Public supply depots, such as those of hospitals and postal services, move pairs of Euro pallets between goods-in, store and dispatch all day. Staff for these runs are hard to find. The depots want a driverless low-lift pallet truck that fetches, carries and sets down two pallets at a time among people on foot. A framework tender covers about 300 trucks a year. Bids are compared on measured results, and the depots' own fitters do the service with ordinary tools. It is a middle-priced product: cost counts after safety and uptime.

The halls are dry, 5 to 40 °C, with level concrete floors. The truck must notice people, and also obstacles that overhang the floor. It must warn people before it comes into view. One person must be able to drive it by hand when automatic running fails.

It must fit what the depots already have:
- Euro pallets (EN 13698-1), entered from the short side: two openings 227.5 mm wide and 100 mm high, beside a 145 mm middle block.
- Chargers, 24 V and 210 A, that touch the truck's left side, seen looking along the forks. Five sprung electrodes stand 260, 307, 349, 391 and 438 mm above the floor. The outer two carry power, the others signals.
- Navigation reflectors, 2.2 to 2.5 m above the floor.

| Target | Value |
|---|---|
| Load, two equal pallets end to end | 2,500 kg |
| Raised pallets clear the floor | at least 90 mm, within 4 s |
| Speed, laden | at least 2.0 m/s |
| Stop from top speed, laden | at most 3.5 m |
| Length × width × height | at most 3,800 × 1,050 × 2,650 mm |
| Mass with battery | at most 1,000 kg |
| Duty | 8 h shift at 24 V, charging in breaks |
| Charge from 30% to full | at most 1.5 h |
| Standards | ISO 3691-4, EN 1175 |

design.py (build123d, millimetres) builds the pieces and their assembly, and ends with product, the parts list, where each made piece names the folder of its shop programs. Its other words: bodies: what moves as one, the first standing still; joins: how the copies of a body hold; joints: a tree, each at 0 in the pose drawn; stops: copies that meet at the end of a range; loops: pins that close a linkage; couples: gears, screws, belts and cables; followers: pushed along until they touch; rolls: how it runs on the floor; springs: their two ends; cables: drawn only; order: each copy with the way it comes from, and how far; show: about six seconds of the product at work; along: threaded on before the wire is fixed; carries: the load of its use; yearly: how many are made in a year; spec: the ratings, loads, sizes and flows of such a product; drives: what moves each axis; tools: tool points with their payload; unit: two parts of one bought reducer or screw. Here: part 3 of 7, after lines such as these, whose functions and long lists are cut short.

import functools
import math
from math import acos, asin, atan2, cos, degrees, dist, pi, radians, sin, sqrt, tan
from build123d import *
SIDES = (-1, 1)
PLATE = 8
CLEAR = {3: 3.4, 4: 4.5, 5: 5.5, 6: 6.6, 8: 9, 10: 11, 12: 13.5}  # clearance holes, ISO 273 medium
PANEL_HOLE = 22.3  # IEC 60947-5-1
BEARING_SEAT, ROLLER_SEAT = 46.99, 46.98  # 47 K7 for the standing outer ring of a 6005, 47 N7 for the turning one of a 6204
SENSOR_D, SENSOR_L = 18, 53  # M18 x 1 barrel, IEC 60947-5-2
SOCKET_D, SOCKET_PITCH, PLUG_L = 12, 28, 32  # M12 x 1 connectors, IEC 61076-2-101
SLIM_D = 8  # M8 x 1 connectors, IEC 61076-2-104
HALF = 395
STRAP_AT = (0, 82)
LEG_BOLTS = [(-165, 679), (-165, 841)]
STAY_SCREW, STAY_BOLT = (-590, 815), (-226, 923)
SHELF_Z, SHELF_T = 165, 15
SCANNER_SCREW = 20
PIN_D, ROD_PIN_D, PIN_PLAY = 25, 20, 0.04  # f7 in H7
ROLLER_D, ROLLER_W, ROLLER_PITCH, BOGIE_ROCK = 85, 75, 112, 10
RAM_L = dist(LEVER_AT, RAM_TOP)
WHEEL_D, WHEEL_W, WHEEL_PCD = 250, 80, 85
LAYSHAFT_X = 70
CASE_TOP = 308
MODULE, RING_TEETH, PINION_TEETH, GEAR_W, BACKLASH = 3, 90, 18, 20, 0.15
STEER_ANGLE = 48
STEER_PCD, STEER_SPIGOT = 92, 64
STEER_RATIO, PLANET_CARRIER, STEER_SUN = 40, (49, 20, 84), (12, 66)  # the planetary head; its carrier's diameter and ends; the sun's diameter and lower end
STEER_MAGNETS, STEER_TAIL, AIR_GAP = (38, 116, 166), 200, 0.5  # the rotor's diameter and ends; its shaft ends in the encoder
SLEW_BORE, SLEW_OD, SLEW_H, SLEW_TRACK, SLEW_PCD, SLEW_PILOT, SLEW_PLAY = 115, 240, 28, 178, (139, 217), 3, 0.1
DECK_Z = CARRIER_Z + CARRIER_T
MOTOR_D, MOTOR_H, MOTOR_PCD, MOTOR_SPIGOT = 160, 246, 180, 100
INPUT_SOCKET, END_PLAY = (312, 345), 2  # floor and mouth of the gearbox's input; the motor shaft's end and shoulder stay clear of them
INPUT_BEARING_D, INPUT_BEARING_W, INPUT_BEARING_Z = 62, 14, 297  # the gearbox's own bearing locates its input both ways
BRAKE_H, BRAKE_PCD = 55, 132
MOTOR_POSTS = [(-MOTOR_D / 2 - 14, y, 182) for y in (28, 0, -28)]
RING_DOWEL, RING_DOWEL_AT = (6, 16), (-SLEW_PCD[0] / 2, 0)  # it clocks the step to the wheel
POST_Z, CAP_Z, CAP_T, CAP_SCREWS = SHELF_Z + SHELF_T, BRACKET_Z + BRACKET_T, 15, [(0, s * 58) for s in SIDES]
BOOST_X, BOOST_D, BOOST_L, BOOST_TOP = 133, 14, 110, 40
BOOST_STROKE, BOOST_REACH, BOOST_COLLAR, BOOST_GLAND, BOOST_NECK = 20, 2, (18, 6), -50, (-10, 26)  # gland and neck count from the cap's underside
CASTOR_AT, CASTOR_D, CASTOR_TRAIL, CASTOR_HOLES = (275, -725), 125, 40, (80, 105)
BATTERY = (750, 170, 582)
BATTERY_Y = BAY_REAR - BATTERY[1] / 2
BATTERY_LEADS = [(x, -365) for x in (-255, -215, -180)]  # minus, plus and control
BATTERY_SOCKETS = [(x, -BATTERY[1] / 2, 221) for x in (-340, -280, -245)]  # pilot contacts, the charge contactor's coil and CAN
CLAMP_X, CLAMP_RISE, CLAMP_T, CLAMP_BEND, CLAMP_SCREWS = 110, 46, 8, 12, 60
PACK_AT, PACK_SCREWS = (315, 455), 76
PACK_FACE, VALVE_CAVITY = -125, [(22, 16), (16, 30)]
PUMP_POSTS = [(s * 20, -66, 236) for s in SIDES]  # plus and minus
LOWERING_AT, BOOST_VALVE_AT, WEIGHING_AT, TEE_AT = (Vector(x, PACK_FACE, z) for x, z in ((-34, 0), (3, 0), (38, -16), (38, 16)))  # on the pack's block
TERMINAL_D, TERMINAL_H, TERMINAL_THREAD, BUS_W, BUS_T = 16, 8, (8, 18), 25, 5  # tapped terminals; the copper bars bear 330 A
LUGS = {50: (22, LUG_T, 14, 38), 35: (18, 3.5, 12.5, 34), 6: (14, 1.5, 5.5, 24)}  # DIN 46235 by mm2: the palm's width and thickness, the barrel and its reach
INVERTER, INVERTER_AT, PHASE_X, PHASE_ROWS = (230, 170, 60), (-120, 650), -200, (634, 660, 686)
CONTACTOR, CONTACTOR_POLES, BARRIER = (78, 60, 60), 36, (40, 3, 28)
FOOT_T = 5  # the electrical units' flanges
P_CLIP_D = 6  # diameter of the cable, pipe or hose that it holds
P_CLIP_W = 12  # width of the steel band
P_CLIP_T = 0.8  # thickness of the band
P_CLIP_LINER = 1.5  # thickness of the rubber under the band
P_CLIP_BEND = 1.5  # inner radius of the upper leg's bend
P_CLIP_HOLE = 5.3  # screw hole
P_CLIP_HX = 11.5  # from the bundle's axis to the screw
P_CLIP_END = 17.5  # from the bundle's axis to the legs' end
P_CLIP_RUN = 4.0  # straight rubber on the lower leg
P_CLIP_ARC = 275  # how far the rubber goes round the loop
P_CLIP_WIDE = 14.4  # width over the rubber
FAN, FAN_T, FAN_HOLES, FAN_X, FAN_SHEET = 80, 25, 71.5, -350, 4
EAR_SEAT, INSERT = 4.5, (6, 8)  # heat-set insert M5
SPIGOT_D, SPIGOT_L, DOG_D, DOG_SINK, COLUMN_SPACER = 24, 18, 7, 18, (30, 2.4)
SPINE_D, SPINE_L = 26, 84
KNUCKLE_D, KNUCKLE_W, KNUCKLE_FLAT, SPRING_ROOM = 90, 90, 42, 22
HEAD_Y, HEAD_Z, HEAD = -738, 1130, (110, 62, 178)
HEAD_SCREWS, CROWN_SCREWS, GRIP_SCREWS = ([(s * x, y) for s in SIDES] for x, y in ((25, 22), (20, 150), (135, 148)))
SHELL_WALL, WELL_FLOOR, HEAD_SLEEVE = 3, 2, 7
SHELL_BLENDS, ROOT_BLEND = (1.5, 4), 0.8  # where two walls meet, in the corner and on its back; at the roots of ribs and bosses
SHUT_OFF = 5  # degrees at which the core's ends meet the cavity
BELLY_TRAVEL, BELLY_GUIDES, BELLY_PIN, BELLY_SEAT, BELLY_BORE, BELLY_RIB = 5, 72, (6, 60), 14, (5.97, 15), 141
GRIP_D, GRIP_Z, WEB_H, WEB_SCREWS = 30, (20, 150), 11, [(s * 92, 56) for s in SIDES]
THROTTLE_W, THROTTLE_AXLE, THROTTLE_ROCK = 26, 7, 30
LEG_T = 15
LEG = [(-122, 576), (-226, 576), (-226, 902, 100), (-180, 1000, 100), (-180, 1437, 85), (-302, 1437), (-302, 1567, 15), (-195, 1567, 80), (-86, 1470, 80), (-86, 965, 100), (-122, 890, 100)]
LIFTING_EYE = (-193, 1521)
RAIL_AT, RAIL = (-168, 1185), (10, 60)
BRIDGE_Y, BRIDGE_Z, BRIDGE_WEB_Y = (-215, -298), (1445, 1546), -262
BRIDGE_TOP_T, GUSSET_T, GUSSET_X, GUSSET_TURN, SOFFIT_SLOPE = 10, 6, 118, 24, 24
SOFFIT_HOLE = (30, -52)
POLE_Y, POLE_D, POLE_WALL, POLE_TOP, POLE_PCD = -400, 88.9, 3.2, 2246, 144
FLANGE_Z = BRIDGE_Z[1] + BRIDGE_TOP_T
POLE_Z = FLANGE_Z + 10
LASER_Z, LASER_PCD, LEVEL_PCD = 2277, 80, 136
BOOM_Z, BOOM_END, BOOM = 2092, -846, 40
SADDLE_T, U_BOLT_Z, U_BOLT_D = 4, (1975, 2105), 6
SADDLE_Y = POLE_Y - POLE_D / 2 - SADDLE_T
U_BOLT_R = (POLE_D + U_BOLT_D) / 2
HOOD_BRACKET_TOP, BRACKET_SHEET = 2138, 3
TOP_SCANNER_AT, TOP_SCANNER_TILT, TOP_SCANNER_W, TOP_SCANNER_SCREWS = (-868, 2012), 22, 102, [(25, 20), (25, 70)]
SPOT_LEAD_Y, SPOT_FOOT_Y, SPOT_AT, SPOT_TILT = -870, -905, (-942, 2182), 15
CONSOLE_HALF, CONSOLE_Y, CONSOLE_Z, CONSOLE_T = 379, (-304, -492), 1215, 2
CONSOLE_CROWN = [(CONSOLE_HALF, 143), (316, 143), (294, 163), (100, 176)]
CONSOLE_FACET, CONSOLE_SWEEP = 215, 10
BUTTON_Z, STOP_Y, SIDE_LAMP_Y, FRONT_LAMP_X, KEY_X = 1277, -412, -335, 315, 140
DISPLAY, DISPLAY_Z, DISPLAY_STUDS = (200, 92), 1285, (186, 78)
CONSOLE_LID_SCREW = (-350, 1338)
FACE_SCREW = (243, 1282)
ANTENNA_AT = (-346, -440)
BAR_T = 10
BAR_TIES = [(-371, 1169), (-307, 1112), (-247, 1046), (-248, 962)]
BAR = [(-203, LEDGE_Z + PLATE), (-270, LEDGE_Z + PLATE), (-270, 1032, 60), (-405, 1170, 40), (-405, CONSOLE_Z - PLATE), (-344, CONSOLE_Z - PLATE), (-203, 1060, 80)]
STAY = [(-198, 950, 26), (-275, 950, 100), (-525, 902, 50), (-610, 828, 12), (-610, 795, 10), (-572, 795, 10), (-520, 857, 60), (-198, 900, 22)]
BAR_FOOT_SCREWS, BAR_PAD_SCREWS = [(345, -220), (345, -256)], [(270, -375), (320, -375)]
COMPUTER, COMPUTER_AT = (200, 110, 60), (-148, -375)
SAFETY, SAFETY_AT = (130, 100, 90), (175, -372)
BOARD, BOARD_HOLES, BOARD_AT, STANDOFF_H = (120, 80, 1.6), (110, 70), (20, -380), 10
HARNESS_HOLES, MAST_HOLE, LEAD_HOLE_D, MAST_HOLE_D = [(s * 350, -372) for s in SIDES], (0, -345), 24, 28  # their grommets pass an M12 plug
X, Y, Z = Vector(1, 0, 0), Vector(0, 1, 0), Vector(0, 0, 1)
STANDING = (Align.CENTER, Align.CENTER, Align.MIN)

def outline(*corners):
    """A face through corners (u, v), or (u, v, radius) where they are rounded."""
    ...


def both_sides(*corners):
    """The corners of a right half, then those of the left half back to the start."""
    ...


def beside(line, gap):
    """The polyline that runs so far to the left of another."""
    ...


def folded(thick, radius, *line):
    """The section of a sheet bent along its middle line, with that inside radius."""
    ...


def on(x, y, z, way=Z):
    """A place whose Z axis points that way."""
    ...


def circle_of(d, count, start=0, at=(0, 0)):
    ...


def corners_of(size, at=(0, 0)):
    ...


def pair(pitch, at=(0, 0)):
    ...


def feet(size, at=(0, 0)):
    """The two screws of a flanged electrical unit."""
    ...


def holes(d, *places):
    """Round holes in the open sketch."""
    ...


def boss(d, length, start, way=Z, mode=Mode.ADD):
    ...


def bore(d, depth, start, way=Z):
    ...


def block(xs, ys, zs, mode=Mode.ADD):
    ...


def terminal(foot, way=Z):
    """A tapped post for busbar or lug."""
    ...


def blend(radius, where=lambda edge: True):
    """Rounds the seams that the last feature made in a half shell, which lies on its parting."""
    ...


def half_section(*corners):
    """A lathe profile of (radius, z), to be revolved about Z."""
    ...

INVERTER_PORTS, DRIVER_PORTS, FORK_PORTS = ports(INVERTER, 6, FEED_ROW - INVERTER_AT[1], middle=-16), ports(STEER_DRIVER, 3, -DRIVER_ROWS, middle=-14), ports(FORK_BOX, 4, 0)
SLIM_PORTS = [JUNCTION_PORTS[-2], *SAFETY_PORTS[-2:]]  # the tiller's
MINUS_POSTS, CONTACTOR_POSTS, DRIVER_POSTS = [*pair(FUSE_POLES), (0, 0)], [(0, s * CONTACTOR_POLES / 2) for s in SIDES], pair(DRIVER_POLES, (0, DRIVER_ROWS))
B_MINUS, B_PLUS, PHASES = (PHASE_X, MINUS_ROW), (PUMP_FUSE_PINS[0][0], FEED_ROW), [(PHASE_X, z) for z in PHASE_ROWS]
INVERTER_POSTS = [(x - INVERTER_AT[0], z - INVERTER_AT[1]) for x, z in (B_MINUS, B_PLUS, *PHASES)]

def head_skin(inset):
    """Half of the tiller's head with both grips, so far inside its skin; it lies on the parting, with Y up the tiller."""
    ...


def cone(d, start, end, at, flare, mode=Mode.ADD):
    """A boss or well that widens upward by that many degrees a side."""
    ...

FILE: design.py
def head_notches():
    """Seats in the parting: the arm's spine, the belly button's switch and guide pins, and the throttles' square axles."""
    with BuildPart() as body:
        boss(SPINE_D + 0.2, SPINE_L + 2, (0, -2, 0), Y)
        boss(PANEL_HOLE, 8, (0, HEAD[2] + 2, 0), -Y)
        for x, y in pair(BELLY_GUIDES, (0, BELLY_RIB - 5)):
            boss(BELLY_PIN[0] + 0.2, HEAD[2] + 2 - y, (x, y, 0), Y)
        with BuildSketch(*(Plane.YZ.offset(s * (HEAD[0] + THROTTLE_W) / 2) for s in SIDES)):
            with Locations((GRIP_Z[1], 0)):
                RegularPolygon(THROTTLE_AXLE, 4)
        extrude(amount=THROTTLE_W / 2 + 6, both=True)
        with BuildSketch(Plane.YZ.shift_origin((0, HEAD[2] / 2, 0))):
            add(outline(*both_sides(*((HEAD[2] / 2 + 1.8 - z * tan(radians(SHUT_OFF)), z) for z in (-SPINE_D, SPINE_D)))))
        extrude(amount=HEAD[0], both=True, mode=Mode.INTERSECT)
    return body.part


def head_outside(wells):
    with BuildPart() as body:
        add(head_skin(0))
        for at, d in wells:
            cone(2 * d, WELL_FLOOR, HEAD[1] / 2, at, 1, Mode.SUBTRACT)
    return body.part


def head_inside(wells, posts, window):
    """All that the mould's core fills: the hollow round wells and posts, their holes, and the notches."""
    with BuildPart() as body:
        add(head_skin(SHELL_WALL))
        with BuildPart(mode=Mode.SUBTRACT):
            with BuildSketch():  # ribs seat the spine's end and guide the belly button's pins
                with Locations((0, SPINE_L - 5)):
                    Rectangle(48, 2.4)
                with Locations(*pair(BELLY_GUIDES, (0, BELLY_RIB))):
                    Rectangle(18, 2.4)
            extrude(amount=HEAD[1] / 2, taper=-0.7)
            for at, d in wells:
                cone(2 * d + 4, 0, HEAD[1] / 2, at, 1)
            for at, d, _ in posts:
                cone(d + 4, 0, HEAD[1] / 2, at, 1)
        blend(ROOT_BLEND)
        for at, d in wells:
            boss(d, WELL_FLOOR, (*at, 0))
        for at, d, depth in posts:
            cone(d, 0, depth, at, -0.6)
        add(head_notches())
        if window:
            block((-17, 17), (92, 140), (HEAD[1] / 2 - 5, HEAD[1] / 2))
    return body.part


FRONT_SHELL = ([(at, 4) for at in WEB_SCREWS], [*((at, 2.8, 28) for at in CROWN_SCREWS), *((at, 2.8, 12) for at in GRIP_SCREWS), *((at, HEAD_SLEEVE + 0.8, HEAD[1] / 2) for at in HEAD_SCREWS)], True)
REAR_SHELL = ([*((at, 4) for at in CROWN_SCREWS + GRIP_SCREWS), *((at, HEAD_SLEEVE + 0.2) for at in HEAD_SCREWS)], [(at, 2.8, WEB_H - 2.5) for at in WEB_SCREWS], False)


def head_shell(wells, posts, window):
    with BuildPart() as part:
        add(head_outside(wells))
        add(head_inside(wells, posts, window), mode=Mode.SUBTRACT)
    return part.part


def make_front_head_shell():
    return head_shell(*FRONT_SHELL)


def make_rear_head_shell():
    return head_shell(*REAR_SHELL)


def button_skin(inset):
    with BuildPart() as body:
        with BuildSketch(Pos(0, 8)):
            RectangleRounded(104 - 2 * inset, 54 - 2 * inset, 14 - inset)
        extrude(amount=35, taper=2)
        with BuildSketch(Plane.XZ):
            add(outline(*both_sides((60, 0), (60, 31 - inset), (31, 31 - inset, 14 - inset), (19, 24 - inset, 14 + inset))))
        extrude(amount=40, both=True, mode=Mode.INTERSECT)
        top = [f for f in faces() if f.normal_at().Z > 0.5]
        fillet([e for e in edges() if sum(e in f.edges() for f in top) == 1], 9 - inset)
    return body.part


def make_belly_button(reamed=True):
    """It slides on two steel pins, and their bosses stop on the head, so the switch bears no more than its own spring."""
    with BuildPart() as part:
        add(button_skin(0))
        add(button_skin(2.5), mode=Mode.SUBTRACT)
        cone(15.4, 11.5, 22.5, (0, 0), 1)  # the socket for the switch's plunger
        cone(12.3, 11.5, 21.5, (0, 0), -0.55, Mode.SUBTRACT)
        for at in pair(BELLY_GUIDES):
            cone(10.4, 0, 29.5, at, 0.6)
            cone(BELLY_PIN[0] - 0.3, 0, 28.5, at, -0.55, Mode.SUBTRACT)
            if reamed:
                bore(*BELLY_BORE, (*at, 0))
    return part.part


# ---------------------------------------------------------------- gantry, pole and sensor arm
def make_gantry_leg():
    with BuildPart() as part:
        with BuildSketch(Plane.YZ):
            add(outline(*LEG))
            holes(CLEAR[12], *LEG_BOLTS)
            holes(34, LIFTING_EYE)
        extrude(amount=LEG_T / 2, both=True)
    return part.part


def make_cross_rail():
    with BuildPart() as part:
        Box(2 * HALF, *RAIL)
    return part.part


def make_bridge_top():
    with BuildPart() as part:
        with BuildSketch():
            add(outline(*both_sides((HALF, BRIDGE_Y[0]), (HALF, BRIDGE_Y[1]), (150, BRIDGE_Y[1], 110), (70, POLE_Y - 92, 85))))
            holes(10, *circle_of(POLE_PCD, 4, 0, (0, POLE_Y)))
            holes(60, (0, POLE_Y))
        extrude(amount=BRIDGE_TOP_T)
    return part.part


def make_bridge_web():
    with BuildPart() as part:
        Box(2 * HALF, GUSSET_T, BRIDGE_Z[1] - BRIDGE_Z[0], align=(Align.CENTER, Align.MIN, Align.MIN))
    return part.part


def make_bridge_bottom():
    """It lies behind the web, with a tongue under the gussets."""
    with BuildPart() as part:
        with BuildSketch():
            add(outline(*both_sides((HALF, BRIDGE_Y[0]), (HALF, BRIDGE_WEB_Y), (gusset_face(BRIDGE_WEB_Y) + 6, BRIDGE_WEB_Y, 4), (gusset_face(BRIDGE_Y[1]) + 6, BRIDGE_Y[1]))))
        extrude(amount=-PLATE)
    return part.part


def gusset_face(y):
    """How far from the middle a gusset's outer face lies there."""
    turn = radians(GUSSET_TURN)
    return GUSSET_X + GUSSET_T / 2 * cos(turn) + (y - BRIDGE_WEB_Y + GUSSET_T * sin(turn)) * tan(turn)


def make_bridge_flange():
    """The rib along the web's front, from gusset to leg."""
    with BuildPart() as part:
        with BuildSketch():
            add(outline((HALF, BRIDGE_Y[1]), (HALF, BRIDGE_WEB_Y), *((gusset_face(y), y) for y in (BRIDGE_WEB_Y, BRIDGE_Y[1]))))
        extrude(amount=PLATE / 2, both=True)
    return part.part


def make_bridge_gusset():
    """Runs forward from the web along -Y; its lower edge follows the soffit."""
    height, turn = BRIDGE_Z[1] - BRIDGE_Z[0], radians(GUSSET_TURN)
    flat = (BRIDGE_WEB_Y - BRIDGE_Y[1] - GUSSET_T * sin(turn)) / cos(turn)
    with BuildPart() as part:
        with BuildSketch(Plane.YZ):
            add(outline((0, 0), (-flat, 0), (-225, (225 - flat) * cos(turn) * tan(radians(SOFFIT_SLOPE))), (-225, height), (0, height)))
        extrude(amount=GUSSET_T / 2, both=True)
    return part.part


def make_bridge_soffit():
    with BuildPart() as part:
        with BuildSketch():
            add(outline(*both_sides((112, 0), (34, -192, 10))))
            holes(SOFFIT_HOLE[0], (0, SOFFIT_HOLE[1]))
        extrude(amount=-GUSSET_T)
    return part.part


def make_pole_flange():
    with BuildPart() as part:
        with BuildSketch():
            Circle(88)
            holes(60, (0, 0))
            holes(CLEAR[10], *circle_of(POLE_PCD, 4))
        extrude(amount=POLE_Z - FLANGE_Z)
    return part.part


def make_pole():
    with BuildPart() as part:
        Cylinder(POLE_D / 2, POLE_TOP - POLE_Z, align=STANDING)
        Hole(POLE_D / 2 - POLE_WALL)
        bore(LEAD_HOLE_D, POLE_D / 2, (0, 0, BOOM_Z - POLE_Z), -Y)  # way for the arm's leads
    return part.part


def make_pole_cap():
    with BuildPart() as part:
        with BuildSketch():
            add(outline((-135, 85, 40), (-75, -82, 78), (82, -82, 78), (82, 85, 78)))
            holes(30, (0, 0))
            holes(6, *circle_of(LEVEL_PCD, 3, 90))
        extrude(amount=PLATE)
    return part.part


def make_laser_base():
    with BuildPart() as part:
        with BuildSketch():
            Circle(79)
            holes(30, (0, 0))
            holes(CLEAR[6], *circle_of(LEVEL_PCD, 3, 90))
            holes(CLEAR[5], *circle_of(LASER_PCD, 3, 30))
        extrude(amount=-5)
    return part.part


def make_saddle():
    """The origin is on its front face, at the arm's middle."""
    with BuildPart() as part:
        with BuildSketch(Plane.XY.offset(26)):
            add(folded(SADDLE_T, 4, *both_sides((62, 30), (62, SADDLE_T / 2))))
        extrude(amount=-155)
        bore(LEAD_HOLE_D, SADDLE_T, (0, 0, 0), Y)
        for z in U_BOLT_Z:
            for s in SIDES:
                bore(CLEAR[6], SADDLE_T, (s * U_BOLT_R, 0, z - BOOM_Z), Y)
    return part.part


def make_saddle_jaw():
    """Seats the saddle on the pole beside a U-bolt's leg; the origin is on the pole's axis."""
    with BuildPart() as part:
        with BuildSketch():
            add(outline((22, -POLE_D / 2), (60, -POLE_D / 2, 5), (60, -19), (22, -19)))
            holes(POLE_D, (0, 0))
        extrude(amount=PLATE / 2, both=True)
    return part.part


def make_sensor_arm():
    with BuildPart() as part:
        with BuildSketch(Plane.XZ):
            RectangleRounded(BOOM, BOOM, 4)
            RectangleRounded(BOOM - 4, BOOM - 4, 2, mode=Mode.SUBTRACT)
        extrude(amount=SADDLE_Y - BOOM_END)
    return part.part


def make_arm_brace():  # solid, as the saw can't mitre a tube this flat
    with BuildPart() as part:
        with BuildSketch(Plane.YZ):
            add(outline((0, -62), (0, -96), (-285, -3), (-285, 0), (-190, 0)))
        extrude(amount=10, both=True)
    return part.part


def make_arm_end_plate():
    with BuildPart() as part:
        with BuildSketch(Plane.XZ):
            add(outline(*both_sides((TOP_SCANNER_W / 2, -26), (TOP_SCANNER_W / 2, HOOD_BRACKET_TOP - BRACKET_SHEET - BOOM_Z, 4))))
            holes(MAST_HOLE_D, (0, 0))
        extrude(amount=SADDLE_T)
    return part.part


TOP_SCANNER = Location((0, *TOP_SCANNER_AT), (90 - TOP_SCANNER_TILT, 0, 0))
TOP_SCANNER_HOLES = [tuple((TOP_SCANNER * Pos(0, y, z)).position)[1:] for y, z in TOP_SCANNER_SCREWS]


def make_scanner_hood():
    """The origin is the middle of its top's rear edge."""
    wall = (TOP_SCANNER_W + BRACKET_SHEET) / 2
    with BuildPart() as part:
        with BuildSketch(Plane.XZ):
            add(folded(BRACKET_SHEET, 3, *both_sides((wall, -130), (wall, -BRACKET_SHEET / 2))))
        extrude(amount=125)
        with BuildSketch(Plane.YZ):
            add(outline((0, 1), (0, -85, 10), (-26, -114, 10), (-98, -85, 10), (-80, -25, 10), (-80, 1)))
            holes(CLEAR[5], *((y - BOOM_END, z - HOOD_BRACKET_TOP) for y, z in TOP_SCANNER_HOLES))
        extrude(amount=wall + 5, both=True, mode=Mode.INTERSECT)
        bore(CLEAR[8], BRACKET_SHEET, (0, SPOT_FOOT_Y - BOOM_END, 0), -Z)
        bore(LEAD_HOLE_D, BRACKET_SHEET, (0, SPOT_LEAD_Y - BOOM_END, 0), -Z)
    return part.part


def make_lamp_stay():
    y, z = SPOT_AT[0] - SPOT_FOOT_Y, SPOT_AT[1] - HOOD_BRACKET_TOP
    with BuildPart() as part:
        with BuildSketch(Plane.XZ):
            add(folded(BRACKET_SHEET, 3, *both_sides((23.5, z + 20), (23.5, BRACKET_SHEET / 2))))
        extrude(amount=70, both=True)
        with BuildSketch(Plane.YZ):
            add(outline((16, -1), (16, 18), (y + 8, z + 14, 10), (y - 22, z + 14, 12), (y - 8, z - 14), (-16, 14), (-16, -1)))
            holes(CLEAR[8], (y, z))
        extrude(amount=30, both=True, mode=Mode.INTERSECT)
        bore(CLEAR[8], BRACKET_SHEET, (0, 0, 0))
    return part.part


# ---------------------------------------------------------------- console
FACE_LINE = both_sides((CONSOLE_HALF - 1, CONSOLE_Y[0]), (CONSOLE_HALF - 1, CONSOLE_Y[1] + 1 + CONSOLE_SWEEP), (CONSOLE_FACET, CONSOLE_Y[1] + 1))


def on_facet(side, x=FRONT_LAMP_X, z=BUTTON_Z):
    """A place on the console's swept end; the front lamp's, unless another is given."""
    sweep_back = atan2(CONSOLE_SWEEP, CONSOLE_HALF - 1 - CONSOLE_FACET)
    out = Vector(side * sin(sweep_back), -cos(sweep_back))
    return on(*(Vector(side * x, CONSOLE_Y[1] + 1 + (x - CONSOLE_FACET) * tan(sweep_back), z) + out), out)


def make_console_bar():
    with BuildPart() as part:
        with BuildSketch(Plane.YZ):
            add(outline(*BAR))
            holes(10, STAY_BOLT)
            holes(6, *BAR_TIES)
        extrude(amount=BAR_T / 2, both=True)
    return part.part


def make_console_stay():
    with BuildPart() as part:
        with BuildSketch(Plane.YZ):
            add(outline(*STAY))
            holes(CLEAR[10], STAY_BOLT)
            holes(CLEAR[8], STAY_SCREW)
        extrude(amount=PLATE / 2, both=True)
    return part.part


def make_bar_foot():
    with BuildPart() as part:
        with BuildSketch():
            add(outline((328, -200, 6), (CONSOLE_HALF + 5, -200, 3), (CONSOLE_HALF + 5, -276, 3), (328, -276, 6)))
            holes(CLEAR[8], *BAR_FOOT_SCREWS)
        extrude(amount=PLATE / 2, both=True)
    return part.part


def make_bar_pad():
    with BuildPart() as part:
        with BuildSketch():
            add(outline((250, -335, 8), (CONSOLE_HALF, -335), (CONSOLE_HALF, -415), (250, -415, 8)))
            holes(CLEAR[8], *BAR_PAD_SCREWS)
            holes(MAST_HOLE_D, HARNESS_HOLES[1])
        extrude(amount=PLATE / 2, both=True)
    return part.part


def make_console_face():
    with BuildPart() as part:
        with BuildSketch():
            add(folded(CONSOLE_T, 8, *FACE_LINE))
        extrude(amount=190)
        with BuildSketch(Plane.XZ):
            add(outline(*both_sides((HALF, 0), (HALF, CONSOLE_CROWN[0][1]), *((*c, r) for c, r in zip(CONSOLE_CROWN[1:], (5, 10, 2500))))))
        extrude(amount=600, mode=Mode.INTERSECT)
        with BuildSketch(Plane((0, CONSOLE_Y[1], -CONSOLE_Z), x_dir=X, z_dir=-Y)):
            with Locations((0, DISPLAY_Z)):
                RectangleRounded(DISPLAY[0] - 28, DISPLAY[1] - 18, 2)
            with Locations(*corners_of(DISPLAY_STUDS, (0, DISPLAY_Z))):
                Circle(CLEAR[4] / 2)
            with Locations((KEY_X, BUTTON_Z)):
                Circle(PANEL_HOLE / 2)
        extrude(amount=-CONSOLE_T, mode=Mode.SUBTRACT)
        for s in SIDES:
            for d, y, z in ((PANEL_HOLE, STOP_Y, BUTTON_Z), (PANEL_HOLE, SIDE_LAMP_Y, BUTTON_Z), (CLEAR[5], *CONSOLE_LID_SCREW)):
                bore(d, CONSOLE_T, (s * CONSOLE_HALF, y, z - CONSOLE_Z), -s * X)
            for d, at in ((PANEL_HOLE, on_facet(s)), (CLEAR[5], on_facet(s, *FACE_SCREW))):
                with Locations(Pos(0, 0, -CONSOLE_Z) * at):
                    Cylinder(d / 2, 4 * CONSOLE_T, mode=Mode.SUBTRACT)
    return part.part


def console_plan(gap):
    """The console's inside, seen from above, so far from its walls."""
    first, *bends, last = beside(FACE_LINE, -CONSOLE_T / 2 - gap)
    return outline(first, *((*p, 9) for p in bends), last)


def make_console_tray():
    back = CONSOLE_Y[0] - CONSOLE_T / 2
    with BuildPart() as part:
        with BuildSketch(Plane.YZ):
            add(folded(CONSOLE_T, 2, (CONSOLE_Y[1], CONSOLE_T / 2), (back, CONSOLE_T / 2), (back, 190)))
        extrude(amount=CONSOLE_HALF, both=True)
        with BuildSketch():
            add(console_plan(0))
            holes(CLEAR[8], *((s * x, y) for s in SIDES for x, y in BAR_PAD_SCREWS))
            holes(MAST_HOLE_D, *HARNESS_HOLES)
            holes(CLEAR[5], *feet(COMPUTER, COMPUTER_AT), *feet(SAFETY, SAFETY_AT))
            holes(4.2, *corners_of(BOARD_HOLES, BOARD_AT))
        extrude(amount=200, mode=Mode.INTERSECT)
        with BuildSketch(Plane.XZ):
            add(outline(*both_sides((CONSOLE_HALF, -1), *CONSOLE_CROWN)))
        extrude(amount=600, mode=Mode.INTERSECT)
    return part.part

def make_console_lid():
    wall = CONSOLE_HALF - CONSOLE_T * 1.5
    crown = [(min(x, wall), z - 3) for x, z in CONSOLE_CROWN]
    with BuildPart() as part:
        with BuildSketch(Plane.XZ.offset(CONSOLE_T + 0.5 - CONSOLE_Y[0])):
            add(folded(CONSOLE_T, 2, *both_sides((wall, 110), *crown)))
        extrude(amount=190)
        with BuildSketch():
            add(outline(*both_sides((HALF, 0), (HALF, CONSOLE_Y[1] + 22), (365, CONSOLE_Y[1] + 22), (358, CONSOLE_Y[1] + 12), (CONSOLE_FACET, CONSOLE_Y[1] + 3))))
            holes(PANEL_HOLE, ANTENNA_AT)
            holes(MAST_HOLE_D, MAST_HOLE)
        extrude(amount=200, mode=Mode.INTERSECT)
        for s in SIDES:
            bore(6.4, 2 * CONSOLE_T, (s * CONSOLE_HALF, CONSOLE_LID_SCREW[0], CONSOLE_LID_SCREW[1] - CONSOLE_Z), -s * X)
    return part.part


def make_interface_board():
    with BuildPart() as part:
        with BuildSketch():
            Rectangle(*BOARD[:2])
            holes(3.2, *corners_of(BOARD_HOLES))
        extrude(amount=BOARD[2])
    return part.part


# ---------------------------------------------------------------- standard parts
CAP_HEAD = {3: (5.5, 2.5), 4: (7, 3), 5: (8.5, 4), 6: (10, 5), 8: (13, 6), 10: (16, 8), 12: (18, 10)}  # ISO 4762: head, key
BUTTON_HEAD = {5: (9.5, 3), 6: (10.5, 4), 8: (14, 5), 10: (17.5, 6)}  # ISO 7380
NUTS = {4: (7, 3.2), 5: (8, 4.7), 6: (10, 5.2), 8: (13, 6.8), 12: (18, 10.8), SENSOR_D: (24, 4), 22: (27, 6)}  # ISO 4032, then the sensor and panel nuts: flats, height


def key_socket(flats, top, depth):
    with BuildSketch(Plane.XY.offset(top)) as socket:
        RegularPolygon(flats / 2, 6, major_radius=False)
    extrude(socket.sketch, -depth, mode=Mode.SUBTRACT)


@functools.cache
def make_cap_screw(d, length):
    with BuildPart() as part:
        boss(CAP_HEAD[d][0], d, (0, 0, 0))
        chamfer(edges().sort_by(Axis.Z)[-1], d / 10)
        boss(d, length, (0, 0, 0), -Z)
        key_socket(CAP_HEAD[d][1], d, 0.55 * d)
    return part.part


def make_hex_screw(d, length, head):
    with BuildPart() as part:
        with BuildSketch():
            RegularPolygon(NUTS[d][0] / 2, 6, major_radius=False)
        extrude(amount=head)
        boss(d, length, (0, 0, 0), -Z)
    return part.part


@functools.cache
def make_button_screw(d, length):
    r = BUTTON_HEAD[d][0] / 2
    with BuildPart() as part:
        with BuildSketch(Plane.XZ):
            with BuildLine():
                Polyline((0.42 * r, 0.55 * d), (0, 0.55 * d), (0, -length), (d / 2, -length), (d / 2, 0), (r, 0), (r, 0.08 * d))
                ThreePointArc((r, 0.08 * d), (0.77 * r, 0.36 * d), (0.42 * r, 0.55 * d))
            make_face()
        revolve(axis=Axis.Z)
        key_socket(BUTTON_HEAD[d][1], 0.55 * d, 0.33 * d)
    return part.part


@functools.cache
def make_countersunk_screw(d, length):
    with BuildPart() as part:
        revolve(half_section((0, 0), (1.12 * d, 0), (d / 2, -0.62 * d), (d / 2, -length), (0, -length)), Axis.Z)
        key_socket(0.6 * d, 0, 0.44 * d)
    return part.part


@functools.cache
def make_tapping_screw(d, length):
    with BuildPart() as part:
        revolve(half_section((0, 0.83 * d), (0.63 * d, 0.83 * d), (0.95 * d, 0.48 * d), (0.95 * d, 0), (d / 2, 0), (d / 2, 0.8 * d - length), (0.1 * d, -length), (0, -length)), Axis.Z)
        key_socket(0.5 * d, 0.83 * d, 0.45 * d)
    return part.part


@functools.cache
def make_nut(d):
    with BuildPart() as part:
        with BuildSketch():
            RegularPolygon(NUTS[d][0] / 2, 6, major_radius=False)
            holes(d, (0, 0))
        extrude(amount=NUTS[d][1])
    return part.part


def make_lock_nut(d, height):
    """ISO 7040, with a nylon ring."""
    flats, body = NUTS[d]
    with BuildPart() as part:
        add(make_nut(d))
        revolve(half_section((d / 2, body), (0.47 * flats, body), (0.4 * flats, height), (d / 2, height)), Axis.Z)
    return part.part


def make_clinch_nut():
    with BuildPart() as part:
        revolve(half_section((2.5, -0.9), (3.2, -0.9), (3.2, 0), (4.35, 0), (4.35, 2), (2.5, 2)), Axis.Z)
    return part.part


def make_insert():
    with BuildPart() as part:
        boss(*INSERT, (0, 0, 0), -Z)
        Hole(2.5)
    return part.part


def make_dowel(d, length):
    with BuildPart() as part:
        Cylinder(d / 2, length, align=STANDING)
        chamfer(edges().filter_by(GeomType.CIRCLE), d / 10)
    return part.part


@functools.cache
def make_bush(d, seat, length, flange):
    """ISO 3547; the flange seats on z = 0."""
    wall = (seat - d) / 2
    with BuildPart() as part:
        boss(flange, wall, (0, 0, 0))
        boss(seat, length - wall, (0, 0, 0), -Z)
        Hole(d / 2 + 0.04)
    return part.part


def make_key(width, height, length):
    with BuildPart() as part:
        Box(height, width, length, align=(Align.MIN, Align.CENTER, Align.MIN))
    return part.part


def make_circlip():
    with BuildPart() as part:
        with BuildSketch():
            with Locations((0, 0.6)):
                Circle(14.35)
            with Locations((0, -12)):
                Rectangle(12.2, 10)
            Circle(16.35, mode=Mode.INTERSECT)
            holes(23.9, (0, 0))
            holes(2, *pair(8.2, (0, -13.8)))
            Rectangle(4.2, 20, align=(Align.CENTER, Align.MAX), mode=Mode.SUBTRACT)
        extrude(amount=1.2)
    return part.part


def make_grommet(hole, wall):
    r, lip = hole / 2, hole / 2 + min(2, hole / 10)
    with BuildPart() as part:
        revolve(half_section((r - 3, -2.5, 1), (lip, -2.5, 1), (lip, 0), (r, 0), (r, wall), (lip, wall), (lip, wall + 2.5, 1), (r - 3, wall + 2.5, 1)), Axis.Z)
    return part.part


def make_earth_strap():
    """It brushes the floor, as the tyres insulate."""
    with BuildPart() as part:
        block((-12.5, 12.5), (0, 3), (0, STRAP_AT[1] + 13))
        bore(CLEAR[6], 3, (0, 0, STRAP_AT[1]), Y)
    return part.part


def make_lug(section, hole):
    """The cable leaves along +X."""
    width, thick, barrel, reach = LUGS[section]
    half = width / 2
    with BuildPart() as part:
        with BuildSketch():
            add(outline((-half - 1, -half, half - 1), (18, -half), (18, half), (-half - 1, half, half - 1)))
            holes(hole, (0, 0))
        extrude(amount=thick)
        boss(barrel, reach - 14, (14, 0, barrel / 2 + 1), X)
    return part.part


def make_terminal_screw():
    """The origin lies under its captive washer."""
    with BuildPart() as part:
        boss(17, 2, (0, 0, 0))
        with Locations((0, 0, 2)):
            add(make_cap_screw(8, 20))
    return part.part


def make_p_clip_band():
    r, b = P_CLIP_D / 2 + P_CLIP_LINER + P_CLIP_T / 2, P_CLIP_BEND + P_CLIP_T / 2  # to the middle of the band: the loop, the upper leg's bend
    zl, zu = r + P_CLIP_T / 2, 1.5 * P_CLIP_T + 0.2
    fall = math.asin((zl - zu - b) / (r + b))
    xb = (r + b) * math.cos(fall)
    deg = math.degrees(fall)
    with BuildPart() as band:
        with BuildLine(Plane.XZ) as path:
            Line((P_CLIP_END, P_CLIP_T / 2), (0, P_CLIP_T / 2))
            CenterArc((0, zl), r, -90, -270 - deg)
            CenterArc((xb, zu + b), b, 180 - deg, 90 + deg)
            Line((xb, zu), (P_CLIP_END, zu))
        with BuildSketch(Plane(origin=(P_CLIP_END, 0, P_CLIP_T / 2), x_dir=(0, 1, 0), z_dir=(-1, 0, 0))):
            Rectangle(P_CLIP_W, P_CLIP_T)
        sweep(path=path.line)
        with Locations((P_CLIP_HX, 0)):
            Cylinder(P_CLIP_HOLE / 2, 10, mode=Mode.SUBTRACT)
        fillet(band.edges().filter_by(Axis.Z).group_by(Axis.X)[-1], 0.4 * P_CLIP_W)  # the legs' rounded ends
    return band.part


def make_p_clip_liner():
    r = P_CLIP_D / 2 + P_CLIP_LINER  # the band's inside
    zl = r + P_CLIP_T
    with BuildPart() as liner:
        with BuildSketch(Plane.YZ) as channel:  # a channel that grips the band's edges
            with Locations((0, (P_CLIP_T + P_CLIP_LINER - 0.8) / 2)):
                Rectangle(P_CLIP_WIDE, P_CLIP_T + P_CLIP_LINER + 0.8)
            with Locations((0, P_CLIP_T / 2)):
                Rectangle(P_CLIP_W + 0.1, P_CLIP_T + 0.1, mode=Mode.SUBTRACT)
            with Locations((0, -0.5)):
                Rectangle(P_CLIP_W - 4, 1.2, mode=Mode.SUBTRACT)
        extrude(amount=P_CLIP_RUN)
        revolve(channel.sketch, axis=Axis((0, 0, zl), (0, 1, 0)), revolution_arc=P_CLIP_ARC)
        split(bisect_by=Plane.XY)  # the screw presses the lips flat on the face below
    return liner.part


def make_dog_screw():
    """ISO 4028 M10 x 20; its shoulder is at z = 0."""
    with BuildPart() as part:
        boss(10, 15, (0, 0, 0))
        boss(DOG_D - 0.05, 5, (0, 0, 0), -Z)
        key_socket(5, 15, 6)
    return part.part


def make_u_bolt():
    with BuildPart() as part:
        with BuildLine():
            Line((U_BOLT_R, -75), (U_BOLT_R, 0))
            CenterArc((0, 0), U_BOLT_R, 0, 180)
            Line((-U_BOLT_R, 0), (-U_BOLT_R, -75))
        with BuildSketch(Plane((U_BOLT_R, -75, 0), z_dir=Y)):
            Circle(U_BOLT_D / 2)
        sweep()
    return part.part


def make_tiller_spring():  # the coils are drawn as their envelope
    floor = KNUCKLE_W / 2 - SPRING_ROOM
    with BuildPart() as part:
        boss(51, 21, (floor + 0.5, 0, 0), X)
        bore(44, 21, (floor + 0.5, 0, 0), X)
        boss(3.5, 12, (floor + 1.5, 23, 0), -X)
        boss(3.5, 66, (floor + 18, 23.5, 0), (0, 12.6, 65))
    return part.part


def make_load_roller():
    with BuildPart() as part:
        Cylinder(ROLLER_D / 2, ROLLER_W)
        fillet(edges().filter_by(GeomType.CIRCLE), 4)
        Hole(20.5)
        for s in SIDES:
            bore(ROLLER_SEAT, 14, (0, 0, s * ROLLER_W / 2), -s * Z)
    return part.part


def make_drive_tyre():
    with BuildPart() as part:
        Cylinder(WHEEL_D / 2, WHEEL_W)
        fillet(edges().filter_by(GeomType.CIRCLE), 8)
        Hole(97)
    return part.part


def make_drive_rim():
    with BuildPart() as part:
        revolve(half_section((30, -2), (87, -2, 6), (89, -WHEEL_W / 2), (97, -WHEEL_W / 2), (97, WHEEL_W / 2), (89, WHEEL_W / 2), (87, 10, 6), (30, 10)), Axis.Z)
        with Locations(*circle_of(WHEEL_PCD, 5)):
            Hole(CLEAR[12] / 2)
    return part.part


def make_gear_case():
    axle = WHEEL_D / 2
    with BuildPart() as part:
        boss(168, 74, (46, 0, axle), X)
        block((46, 112), (-42, 42), (axle, 260))
        boss(136, 43, (LAYSHAFT_X, 0, 257))
        boss(164, CASE_TOP - 257, (0, 0, 257))
        boss(SLEW_BORE - 0.06, GEAR_W + 12, (0, 0, CASE_TOP))
        bore(150, 52, (55, 0, axle), X)  # the oil rooms
        bore(118, 28, (LAYSHAFT_X, 0, 264))
        bore(34.1, 80, (0, 0, 264))
        bore(INPUT_BEARING_D + 0.1, INPUT_BEARING_W + 0.2, (0, 0, INPUT_BEARING_Z - 0.1))
        bore(24.1, 112, (LAYSHAFT_X, 0, 185))
        bore(40.1, 68, (46, 0, axle), X)
        for x, y in circle_of(SLEW_PCD[0], 6, 30):
            bore(8, 12, (x, y, CASE_TOP), -Z)
        boss(18, 5, (120, 0, 62), X)  # drain plug and breather
        boss(14, 10, (112, 0, 235), X)
        bore(RING_DOWEL[0], RING_DOWEL[1] / 2, (*RING_DOWEL_AT, CASE_TOP), -Z)
    return part.part


def make_gear_output():
    """Wheel flange, shaft and crown wheel."""
    with BuildPart() as part:
        revolve(half_section((0, -2), (29.95, -2), (29.95, 10), (56, 10), (56, 28), (20, 28), (20, 90), (50, 90), (50, 82), (70, 85.5), (70, 102), (20, 102), (20, 113.5), (0, 113.5)), Axis.Z)
        for x, y in circle_of(WHEEL_PCD, 5):
            bore(12, 18, (x, y, 10))
    return part.part


def make_gear_layshaft():
    """Bevel pinion, shaft and helical wheel."""
    with BuildPart() as part:
        revolve(half_section((0, 175), (11, 175), (14.5, 195), (12, 195), (12, 264.5), (55.5, 264.5), (55.5, 289), (12, 289), (12, 296.5), (0, 296.5)), Axis.Z)
    return part.part


def make_gear_input():
    floor, mouth = INPUT_SOCKET
    with BuildPart() as part:
        revolve(half_section((0, 264.5), (14, 264.5), (14, 293), (17, 293), (17, mouth), (10, mouth), (10, floor), (0, floor)), Axis.Z)
        boss(INPUT_BEARING_D, INPUT_BEARING_W, (0, 0, INPUT_BEARING_Z))
        block((0, 12.8), (-3, 3), INPUT_SOCKET, Mode.SUBTRACT)
    return part.part


def make_slewing_inner():
    with BuildPart() as part:
        track = SLEW_TRACK / 2 - 0.1
        revolve(half_section((SLEW_BORE / 2, 0), (track, 0), (track, 9), (track + 5, 14), (track, 19), (track, SLEW_H), (SLEW_BORE / 2, SLEW_H)), Axis.Z)
        with Locations(*((x, y, SLEW_H) for x, y in circle_of(SLEW_PCD[0], 6, 30))):
            CounterBoreHole(CLEAR[8] / 2, 7, 9)
    return part.part


def make_slewing_outer():
    with BuildPart() as part:
        track, rim = SLEW_TRACK / 2 + 0.1, SLEW_OD / 2 - 0.02
        revolve(half_section((rim, 1), (track, 1), (track, 9), (track + 5, 14), (track, 19), (track, SLEW_H + 1), (rim - 0.5, SLEW_H + 1), (rim, SLEW_H + 0.5)), Axis.Z)
        with Locations(*circle_of(SLEW_PCD[1], 6, STEER_ANGLE - 30)):
            Hole(4)
    return part.part


def make_traction_stator():
    with BuildPart() as part:
        r = MOTOR_D / 2
        revolve(half_section((15.05, -8), (MOTOR_SPIGOT / 2 - 0.03, -8), (MOTOR_SPIGOT / 2 - 0.03, 0), (100, 0), (100, 12), (r - 4, 12), (r - 4, 45), (r, 45), (r, 205), (r - 4, 205), (r - 4, MOTOR_H), (15.05, MOTOR_H),
                             (15.05, 228), (58, 228), (58, 200), (46, 200), (46, 50), (58, 50), (58, 18), (15.05, 18)), Axis.Z)
        for x, y in circle_of(MOTOR_PCD, 4, 45):
            bore(CLEAR[8], 12, (x, y, 0))
        for x, y in circle_of(BRAKE_PCD, 3, 90):
            bore(6, 14, (x, y, MOTOR_H), -Z)
        block((-r - 14, -r + 12), (-42, 42), (165, 200))  # terminal board
        for at in MOTOR_POSTS:
            terminal(at, -X)
    return part.part


def make_traction_rotor():
    end, shoulder = (z + END_PLAY - DECK_Z for z in INPUT_SOCKET)
    with BuildPart() as part:
        revolve(half_section((0, end), (10, end), (10, shoulder), (15, shoulder), (15, 18.2), (19, 18.2), (19, 50), (45.5, 50), (45.5, 200), (19, 200), (19, 227.8), (15, 227.8), (15, MOTOR_H), (12.5, MOTOR_H),
                             (12.5, MOTOR_H + 30), (6, MOTOR_H + 30), (6, MOTOR_H + BRAKE_H + 20), (0, MOTOR_H + BRAKE_H + 20)), Axis.Z)
        block((6.5, 11), (-3, 3), (-58, -33), Mode.SUBTRACT)
        block((8.5, 13), (-4, 4), (MOTOR_H + 3, MOTOR_H + 23), Mode.SUBTRACT)
    return part.part


def make_brake_body():
    with BuildPart() as part:
        revolve(half_section((60, 0), (74, 0), (74, BRAKE_H), (16, BRAKE_H), (16, 26), (22, 26), (22, 10.3), (60, 10.3)), Axis.Z)
        with Locations(*circle_of(BRAKE_PCD, 3, 90)):
            Hole(3.2)
        for x, y in pair(70):
            bore(4, 10, (x, y, BRAKE_H), -Z)
    return part.part


def make_brake_disc():
    with BuildPart() as part:
        revolve(half_section((12.5, 0.1), (58, 0.1), (58, 10.1), (21, 10.1), (21, 25), (12.5, 25)), Axis.Z)
        block((0, 15.8), (-4, 4), (0, 25), Mode.SUBTRACT)
    return part.part


def make_encoder(hub, screws, height=18):
    """A hollow-shaft encoder's case, with two ears."""
    with BuildPart() as part:
        boss(screws - 10, height, (0, 0, 0))
        with BuildSketch():
            SlotCenterToCenter(screws, 12)
            holes(CLEAR[4], *pair(screws))
        extrude(amount=4)
        Hole(hub / 2 + 0.1)
    return part.part


def make_steering_motor():
    """Flange, planetary head, stator and encoder cap."""
    with BuildPart() as part:
        revolve(half_section((12.55, -10), (STEER_SPIGOT / 2 - 0.03, -10), (STEER_SPIGOT / 2 - 0.03, 0), (52, 0), (52, 8), (38, 8), (38, 92), (35, 92), (35, 98), (38, 98), (38, 190), (28, 192), (28, 208), (0, 208),
                             (0, PLANET_CARRIER[2]), (12.55, PLANET_CARRIER[2])), Axis.Z)
        for d, low, high in (PLANET_CARRIER, STEER_MAGNETS):
            bore(d + 2 * AIR_GAP, high - low + 0.4, (0, 0, low - 0.2))
        bore(STEER_SUN[0] + 0.1, STEER_TAIL + 1, (0, 0, 0))
        for x, y in circle_of(STEER_PCD, 4):
            bore(CLEAR[6], 8, (x, y, 0))
    return part.part


def make_steering_rotor():
    """Its shaft ends as the sun of the planetary head."""
    d, low, high = STEER_MAGNETS
    with BuildPart() as part:
        boss(STEER_SUN[0], STEER_TAIL - STEER_SUN[1], (0, 0, STEER_SUN[1]))
        boss(d, high - low, (0, 0, low))
    return part.part


def make_steering_shaft():  # both planetary stages are drawn as their carrier's envelope
    end, (d, low, high) = CASE_TOP - 2 - DECK_Z, PLANET_CARRIER
    with BuildPart() as part:
        revolve(half_section((0, end + 0.5), (9.99, end + 0.5), (9.99, end + GEAR_W + 4), (12.5, end + GEAR_W + 4), (12.5, low), (d / 2, low), (d / 2, high), (0, high)), Axis.Z)
        bore(STEER_SUN[0] + 1, high - STEER_SUN[1] + 1, (0, 0, high), -Z)
        block((6.5, 11), (-3, 3), (end + 3, end + 21), Mode.SUBTRACT)
        bore(6, 18, (0, 0, end))
    return part.part


def make_castor_plate():
    with BuildPart() as part:
        with BuildSketch(Plane.XY.offset(SHELF_Z)):
            RectangleRounded(110, 140, 12)
            holes(CLEAR[10], *corners_of(CASTOR_HOLES))
        extrude(amount=-8)
        revolve(half_section((0, 157), (42, 157), (42, 146), (12, 146), (12, 135.8), (18, 135.8), (18, 131), (0, 131)), Axis.Z)
    return part.part


def make_castor_fork():
    with BuildPart() as part:
        with BuildSketch(Plane.YZ):
            add(outline((-28, 138), (CASTOR_TRAIL - 14, 44, 14), (CASTOR_TRAIL + 20, 44, 14), (30, 138)))
        extrude(amount=31, both=True)
        block((-26, 26), (-40, 70), (40, 140), Mode.SUBTRACT)
        revolve(half_section((12.1, 136), (46, 136), (46, 145.9), (12.1, 145.9)), Axis.Z)
        boss(20, 63, (-31.5, CASTOR_TRAIL, CASTOR_D / 2), X)
    return part.part


def make_castor_wheel():
    with BuildPart() as part:
        Cylinder(CASTOR_D / 2, 51)
        fillet(edges().filter_by(GeomType.CIRCLE), 6)
        Hole(10.05)
    return part.part


def ram_eye(z):
    boss(50, 30, (-15, 0, z), X)
    bore(PIN_D + 0.2, 30, (-15, 0, z), X)


def make_ram_barrel():
    with BuildPart() as part:
        revolve(half_section((0, 36), (30, 36), (30, 370), (15.05, 370), (15.05, 280), (25, 280), (25, 110), (0, 110)), Axis.Z)
        block((-15, 15), (-18, 18), (0, 36))
        ram_eye(0)
        boss(24, 30, (0, 27, 110), Y)  # G 3/8 port with its elbow
        boss(18, 28, (0, 46, 110), -Z)
    return part.part


def make_ram_rod():
    with BuildPart() as part:
        revolve(half_section((0, 110), (24.95, 110), (24.95, 150), (14.99, 150), (14.99, RAM_L - 18), (0, RAM_L - 18)), Axis.Z)
        ram_eye(RAM_L)
    return part.part


def make_boost_barrel():
    """Its neck is set between two nuts on the spring cap, with the truck on a level floor."""
    r, room, roof = BOOST_D / 2 + 0.03, BOOST_COLLAR[0] / 2 + 1, BOOST_GLAND + BOOST_COLLAR[1] + BOOST_STROKE
    with BuildPart() as part:
        revolve(half_section((r, -BOOST_L), (16, -BOOST_L), (16, BOOST_NECK[0]), *((11, z) for z in BOOST_NECK), (7, BOOST_NECK[1]), (7, BOOST_TOP), (2, BOOST_TOP),
                             (2, roof), (room, roof), (room, BOOST_GLAND), (r, BOOST_GLAND)), Axis.Z)
    return part.part


def make_boost_plunger():
    """It only stands on the carrier, which droops on without it."""
    stem = CAP_Z + BOOST_GLAND + BOOST_REACH - DECK_Z
    with BuildPart() as part:
        boss(BOOST_D, stem, (0, 0, 0))
        chamfer(edges().sort_by(Axis.Z)[0], 1)
        boss(*BOOST_COLLAR, (0, 0, stem))
    return part.part


def make_boost_valve():
    with BuildPart() as part:
        with BuildSketch():
            RegularPolygon(NUTS[22][0] / 2, 6, major_radius=False)
        extrude(amount=8)
        boss(32, 42, (0, 0, 8))  # coil
        for d, depth in VALVE_CAVITY:
            boss(d, depth - 2, (0, 0, 0), -Z)
    return part.part


def make_power_pack():
    """Valve block, motor, pump and tank; the origin is the pressure port on its mounting face."""
    with BuildPart() as part:
        block((-55, 55), (PACK_FACE, 0), (-32, 32))
        boss(114, 190, (0, -66, 32))
        boss(80, 14, (0, -66, 222))
        boss(36, 50, LOWERING_AT, -Y)  # lowering valve
        boss(22, 35, WEIGHING_AT, -Y)  # pressure sensor, which weighs the load
        boss(16, 40, TEE_AT, -Y)  # tee on the boost valve's outlet, to the two boost cylinders
        boss(14, 20, TEE_AT - Y * 20)
        for size in VALVE_CAVITY:
            bore(*size, BOOST_VALVE_AT, Y)
        boss(20, 22, (0, 0, 0), Y)
        for at in PUMP_POSTS:
            terminal(at)
        for x, _ in pair(PACK_SCREWS):
            bore(10, 20, (x, 0, 0), -Y)
        boss(112, 175, (0, -66, -32), -Z)
        fillet(edges().sort_by(Axis.Z)[0], 15)
        bore(104, 162, (0, -66, -32), -Z)
        block((-30, 30), (-92, -40), (-95, -32))  # gear pump and suction pipe
        boss(16, 90, (0, -66, -95), -Z)
        boss(28, 24, (0, -119, -55), -Y)  # filler
    return part.part


# ---------------------------------------------------------------- electrical units as bought
def make_battery():
    with BuildPart() as part:
        Box(*BATTERY, align=STANDING)
        fillet(edges().group_by(Axis.Z)[-1].filter_by(Axis.X), CLAMP_BEND)
        fillet(edges().filter_by(lambda e: e.center().Z > 1 and abs(e.center().X) > 1), 6)
        for s in SIDES:  # the lifting straps' channels
            block((s * 369, s * 376), (38, 62), (0, BATTERY[2]), Mode.SUBTRACT)
        for x, y in BATTERY_LEADS:
            boss(18, 14, (x, y - BATTERY_Y, BATTERY[2]))
        for at in BATTERY_SOCKETS:
            boss(SOCKET_D, 8, at, -Y)
    return part.part


def make_battery_plug():
    with BuildPart() as part:
        block((-28, 28), (-13, 13), (0, 88))
        fillet(edges().filter_by(Axis.Z), 5)
        block((0, 52), (-20, 20), (0, 4))
        for s in SIDES:
            bore(CLEAR[6], 4, (42, s * 11, 0))
    return part.part


def terminals(size, count, row=0):
    return [((k - (count - 1) / 2) * (size[0] - 32) / count, row, size[2]) for k in range(count)]


def socket_d(port):
    return SLIM_D if port in SLIM_PORTS else SOCKET_D


def make_unit(size, count, hole=CLEAR[5], row=0, sockets=(), posts=()):
    """A flanged electrical unit with a row of cable entries, its sockets and its power terminals."""
    with BuildPart() as part:
        Box(size[0] - 26, *size[1:], align=STANDING)
        chamfer(edges().group_by(Axis.Z)[-1], 3)
        with BuildSketch():
            RectangleRounded(*size[:2], 4)
            holes(hole, *feet(size))
        extrude(amount=FOOT_T)
        for at in terminals(size, count, row):
            boss(10, 8, at)
        for at in sockets:
            boss(socket_d(at), 8, at)
        for at in posts:
            terminal((*at, size[2]))
    return part.part


def make_traction_inverter():
    """Each phase's lug lies between two insulating walls, which keep it from swinging onto the next."""
    half = LUGS[35][0] / 2 + 0.2
    with BuildPart() as part:
        add(make_unit(INVERTER, 0, sockets=INVERTER_PORTS, posts=INVERTER_POSTS))
        for x, y in INVERTER_POSTS[-len(PHASES):]:
            for s in SIDES:
                block((x - 10, x + 18), (y + s * half, y + s * (half + 2.5)), (INVERTER[2], INVERTER[2] + 2 * TERMINAL_H))
    return part.part


def make_contactor():
    """A barrier parts its two terminals."""
    with BuildPart() as part:
        add(make_unit(CONTACTOR, 0, posts=CONTACTOR_POSTS))
        with Locations((0, 0, CONTACTOR[2])):
            Box(*BARRIER, align=STANDING)
    return part.part


def make_plug(d=SOCKET_D):
    """The origin is the foot of its socket."""
    nut = 1.25 * d / 2
    with BuildPart() as part:
        revolve(half_section((0, 8), (d / 2, 8), (d / 2, 1), (nut, 1), (nut, 13), (nut - 1, 13), (nut - 1, 24), (0.6 * nut, PLUG_L), (0, PLUG_L)), Axis.Z)
    return part.part


def make_fan():  # its rotor turns, but is drawn in one with the frame
    with BuildPart() as part:
        with BuildSketch():
            RectangleRounded(FAN, FAN, 4)
            holes(FAN - 4, (0, 0))
            holes(CLEAR[4], *corners_of((FAN_HOLES, FAN_HOLES)))
            Circle(16)
            with PolarLocations(26, 7):
                Rectangle(26, 2)
        extrude(amount=FAN_T)
    return part.part


def make_barrel_sensor():
    with BuildPart() as part:
        boss(SENSOR_D, SENSOR_L, (0, 0, 0), -Z)
        boss(12, 62, (0, 0, 0), -Z)  # M12 plug
    return part.part


def make_corner_scanner():
    """It hangs upside down and looks along +X."""
    with BuildPart() as part:
        with BuildSketch():
            add(outline((-48, -46, 5), (46, -46, 32), (46, 46, 32), (-48, 46, 5)))
        extrude(amount=-86)
        revolve(half_section((0, -86), (33, -86), (33, -94), (44, -120), (45, -120), (45, -134, 5), (0, -134)), Axis.Z)
        for s in SIDES:
            bore(5, 10, (0, s * SCANNER_SCREW, 0), -Z)
    return part.part


def make_scanner_display():
    with BuildPart() as part:
        with BuildSketch(Plane((46, 0, -43), x_dir=Y, z_dir=X)):
            RectangleRounded(28, 28, 4)
        extrude(amount=2.5)
        with BuildSketch(Plane((48.5, 0, -43), x_dir=Y, z_dir=X)):  # five lamps round a digit
            with Locations(*pair(18, (0, 5)), *pair(18, (0, -7)), (0, -7)):
                Circle(2.5)
            with Locations((0, 5)):
                Rectangle(7, 10)
        extrude(amount=-1, mode=Mode.SUBTRACT)
    return part.part


def make_top_scanner():
    with BuildPart() as part:
        for start, end, seam in ((0, 84, 0), (84, 85.5, 1), (85.5, 98, 0)):
            with BuildSketch(Plane.XY.offset(start)):
                add(outline(*both_sides((TOP_SCANNER_W / 2 - seam, 52 - seam, 5), (TOP_SCANNER_W / 2 - seam, seam - 56, 36))))
            extrude(amount=end - start)
        block((-13, 13), (-56, -55), (30, 62), Mode.SUBTRACT)  # its display
        revolve(half_section((0, 98), (38, 98), (38, 106), (46, 138), (0, 138)), Axis.Z)
        for s in SIDES:
            for y, z in TOP_SCANNER_SCREWS:
                bore(5, 9, (s * TOP_SCANNER_W / 2, y, z), -s * X)
    return part.part


def make_top_scanner_cap():
    with BuildPart() as part:
        revolve(half_section((0, 138), (49, 138), (49, 152, 4), (18, 152), (17, 150), (0, 150)), Axis.Z)
    return part.part


def make_laser():
    with BuildPart() as part:
        revolve(half_section((0, 0), (57, 0), (57, 26), (53, 30), (53, 50, 6), (0, 50)), Axis.Z)
        for x, y in circle_of(LASER_PCD, 3, 30):
            bore(5, 9, (x, y, 0))
    return part.part


def make_laser_head():
    with BuildPart() as part:
        revolve(half_section((0, 50), (40, 50), (31, 60), (31, 101), (41, 101), (41, 106), (0, 110)), Axis.Z)
    return part.part


def make_spotlight():
    with BuildPart() as part:
        with BuildSketch(Plane((0, -25, 58), x_dir=X, z_dir=-Y)):
            RectangleRounded(98, 98, 36)
        extrude(amount=38)
        fillet(edges().group_by(Axis.Y)[0], 4)
        bore(78, 3, (0, -63, 58), Y)
        for x, z in circle_of(91, 4, 45, (0, 58)):  # the bezel's screws
            bore(7, 2, (x, -63, z), Y)
            boss(5.5, 1.5, (x, -61, z), -Y)
        boss(84, 42, (0, -25, 58), Y)
        with Locations((0, 12, 58)), Locations(*((0, 0, 12 * k) for k in range(-2, 3))):  # cooling fins
            Box(90, 30, 5, mode=Mode.SUBTRACT)
        boss(24, 44, (-22, 0, 0), X)
        block((-22, 22), (-11, 6), (0, 26))
        bore(CLEAR[8], 44, (-22, 0, 0), X)
    return part.part


def make_spotlight_lens():
    with BuildPart() as part:
        boss(78, 2, (0, -60, 58), -Y)
        boss(58, 5, (0, -62, 58), -Y)  # the lens stands proud of its ring
        fillet(edges().sort_by(Axis.Y)[0], 4.5)
    return part.part


def make_panel_device(*crown):
    """A round device on an M22 barrel; crown is its profile above the panel."""
    with BuildPart() as part:
        revolve(half_section((0, -22), (11, -22), (11, 0), *crown), Axis.Z)
    return part.part


def make_amber_lamp():
    return make_panel_device((20, 0), (20, 30, 16), (0, 30))


def make_stop_button():
    return make_panel_device((14.5, 0), (14.5, 11), (10, 11), (10, 22), (20, 22), (20, 41, 8), (0, 41))


def make_key_switch():
    return make_panel_device((19, 0), (19, 6), (13, 8), (12, 22, 3), (0, 22))


def make_isolator():
    return make_panel_device((16, 0), (16, 8), (9, 8), (9, 14), (23, 14), (23, 26, 7), (0, 26))
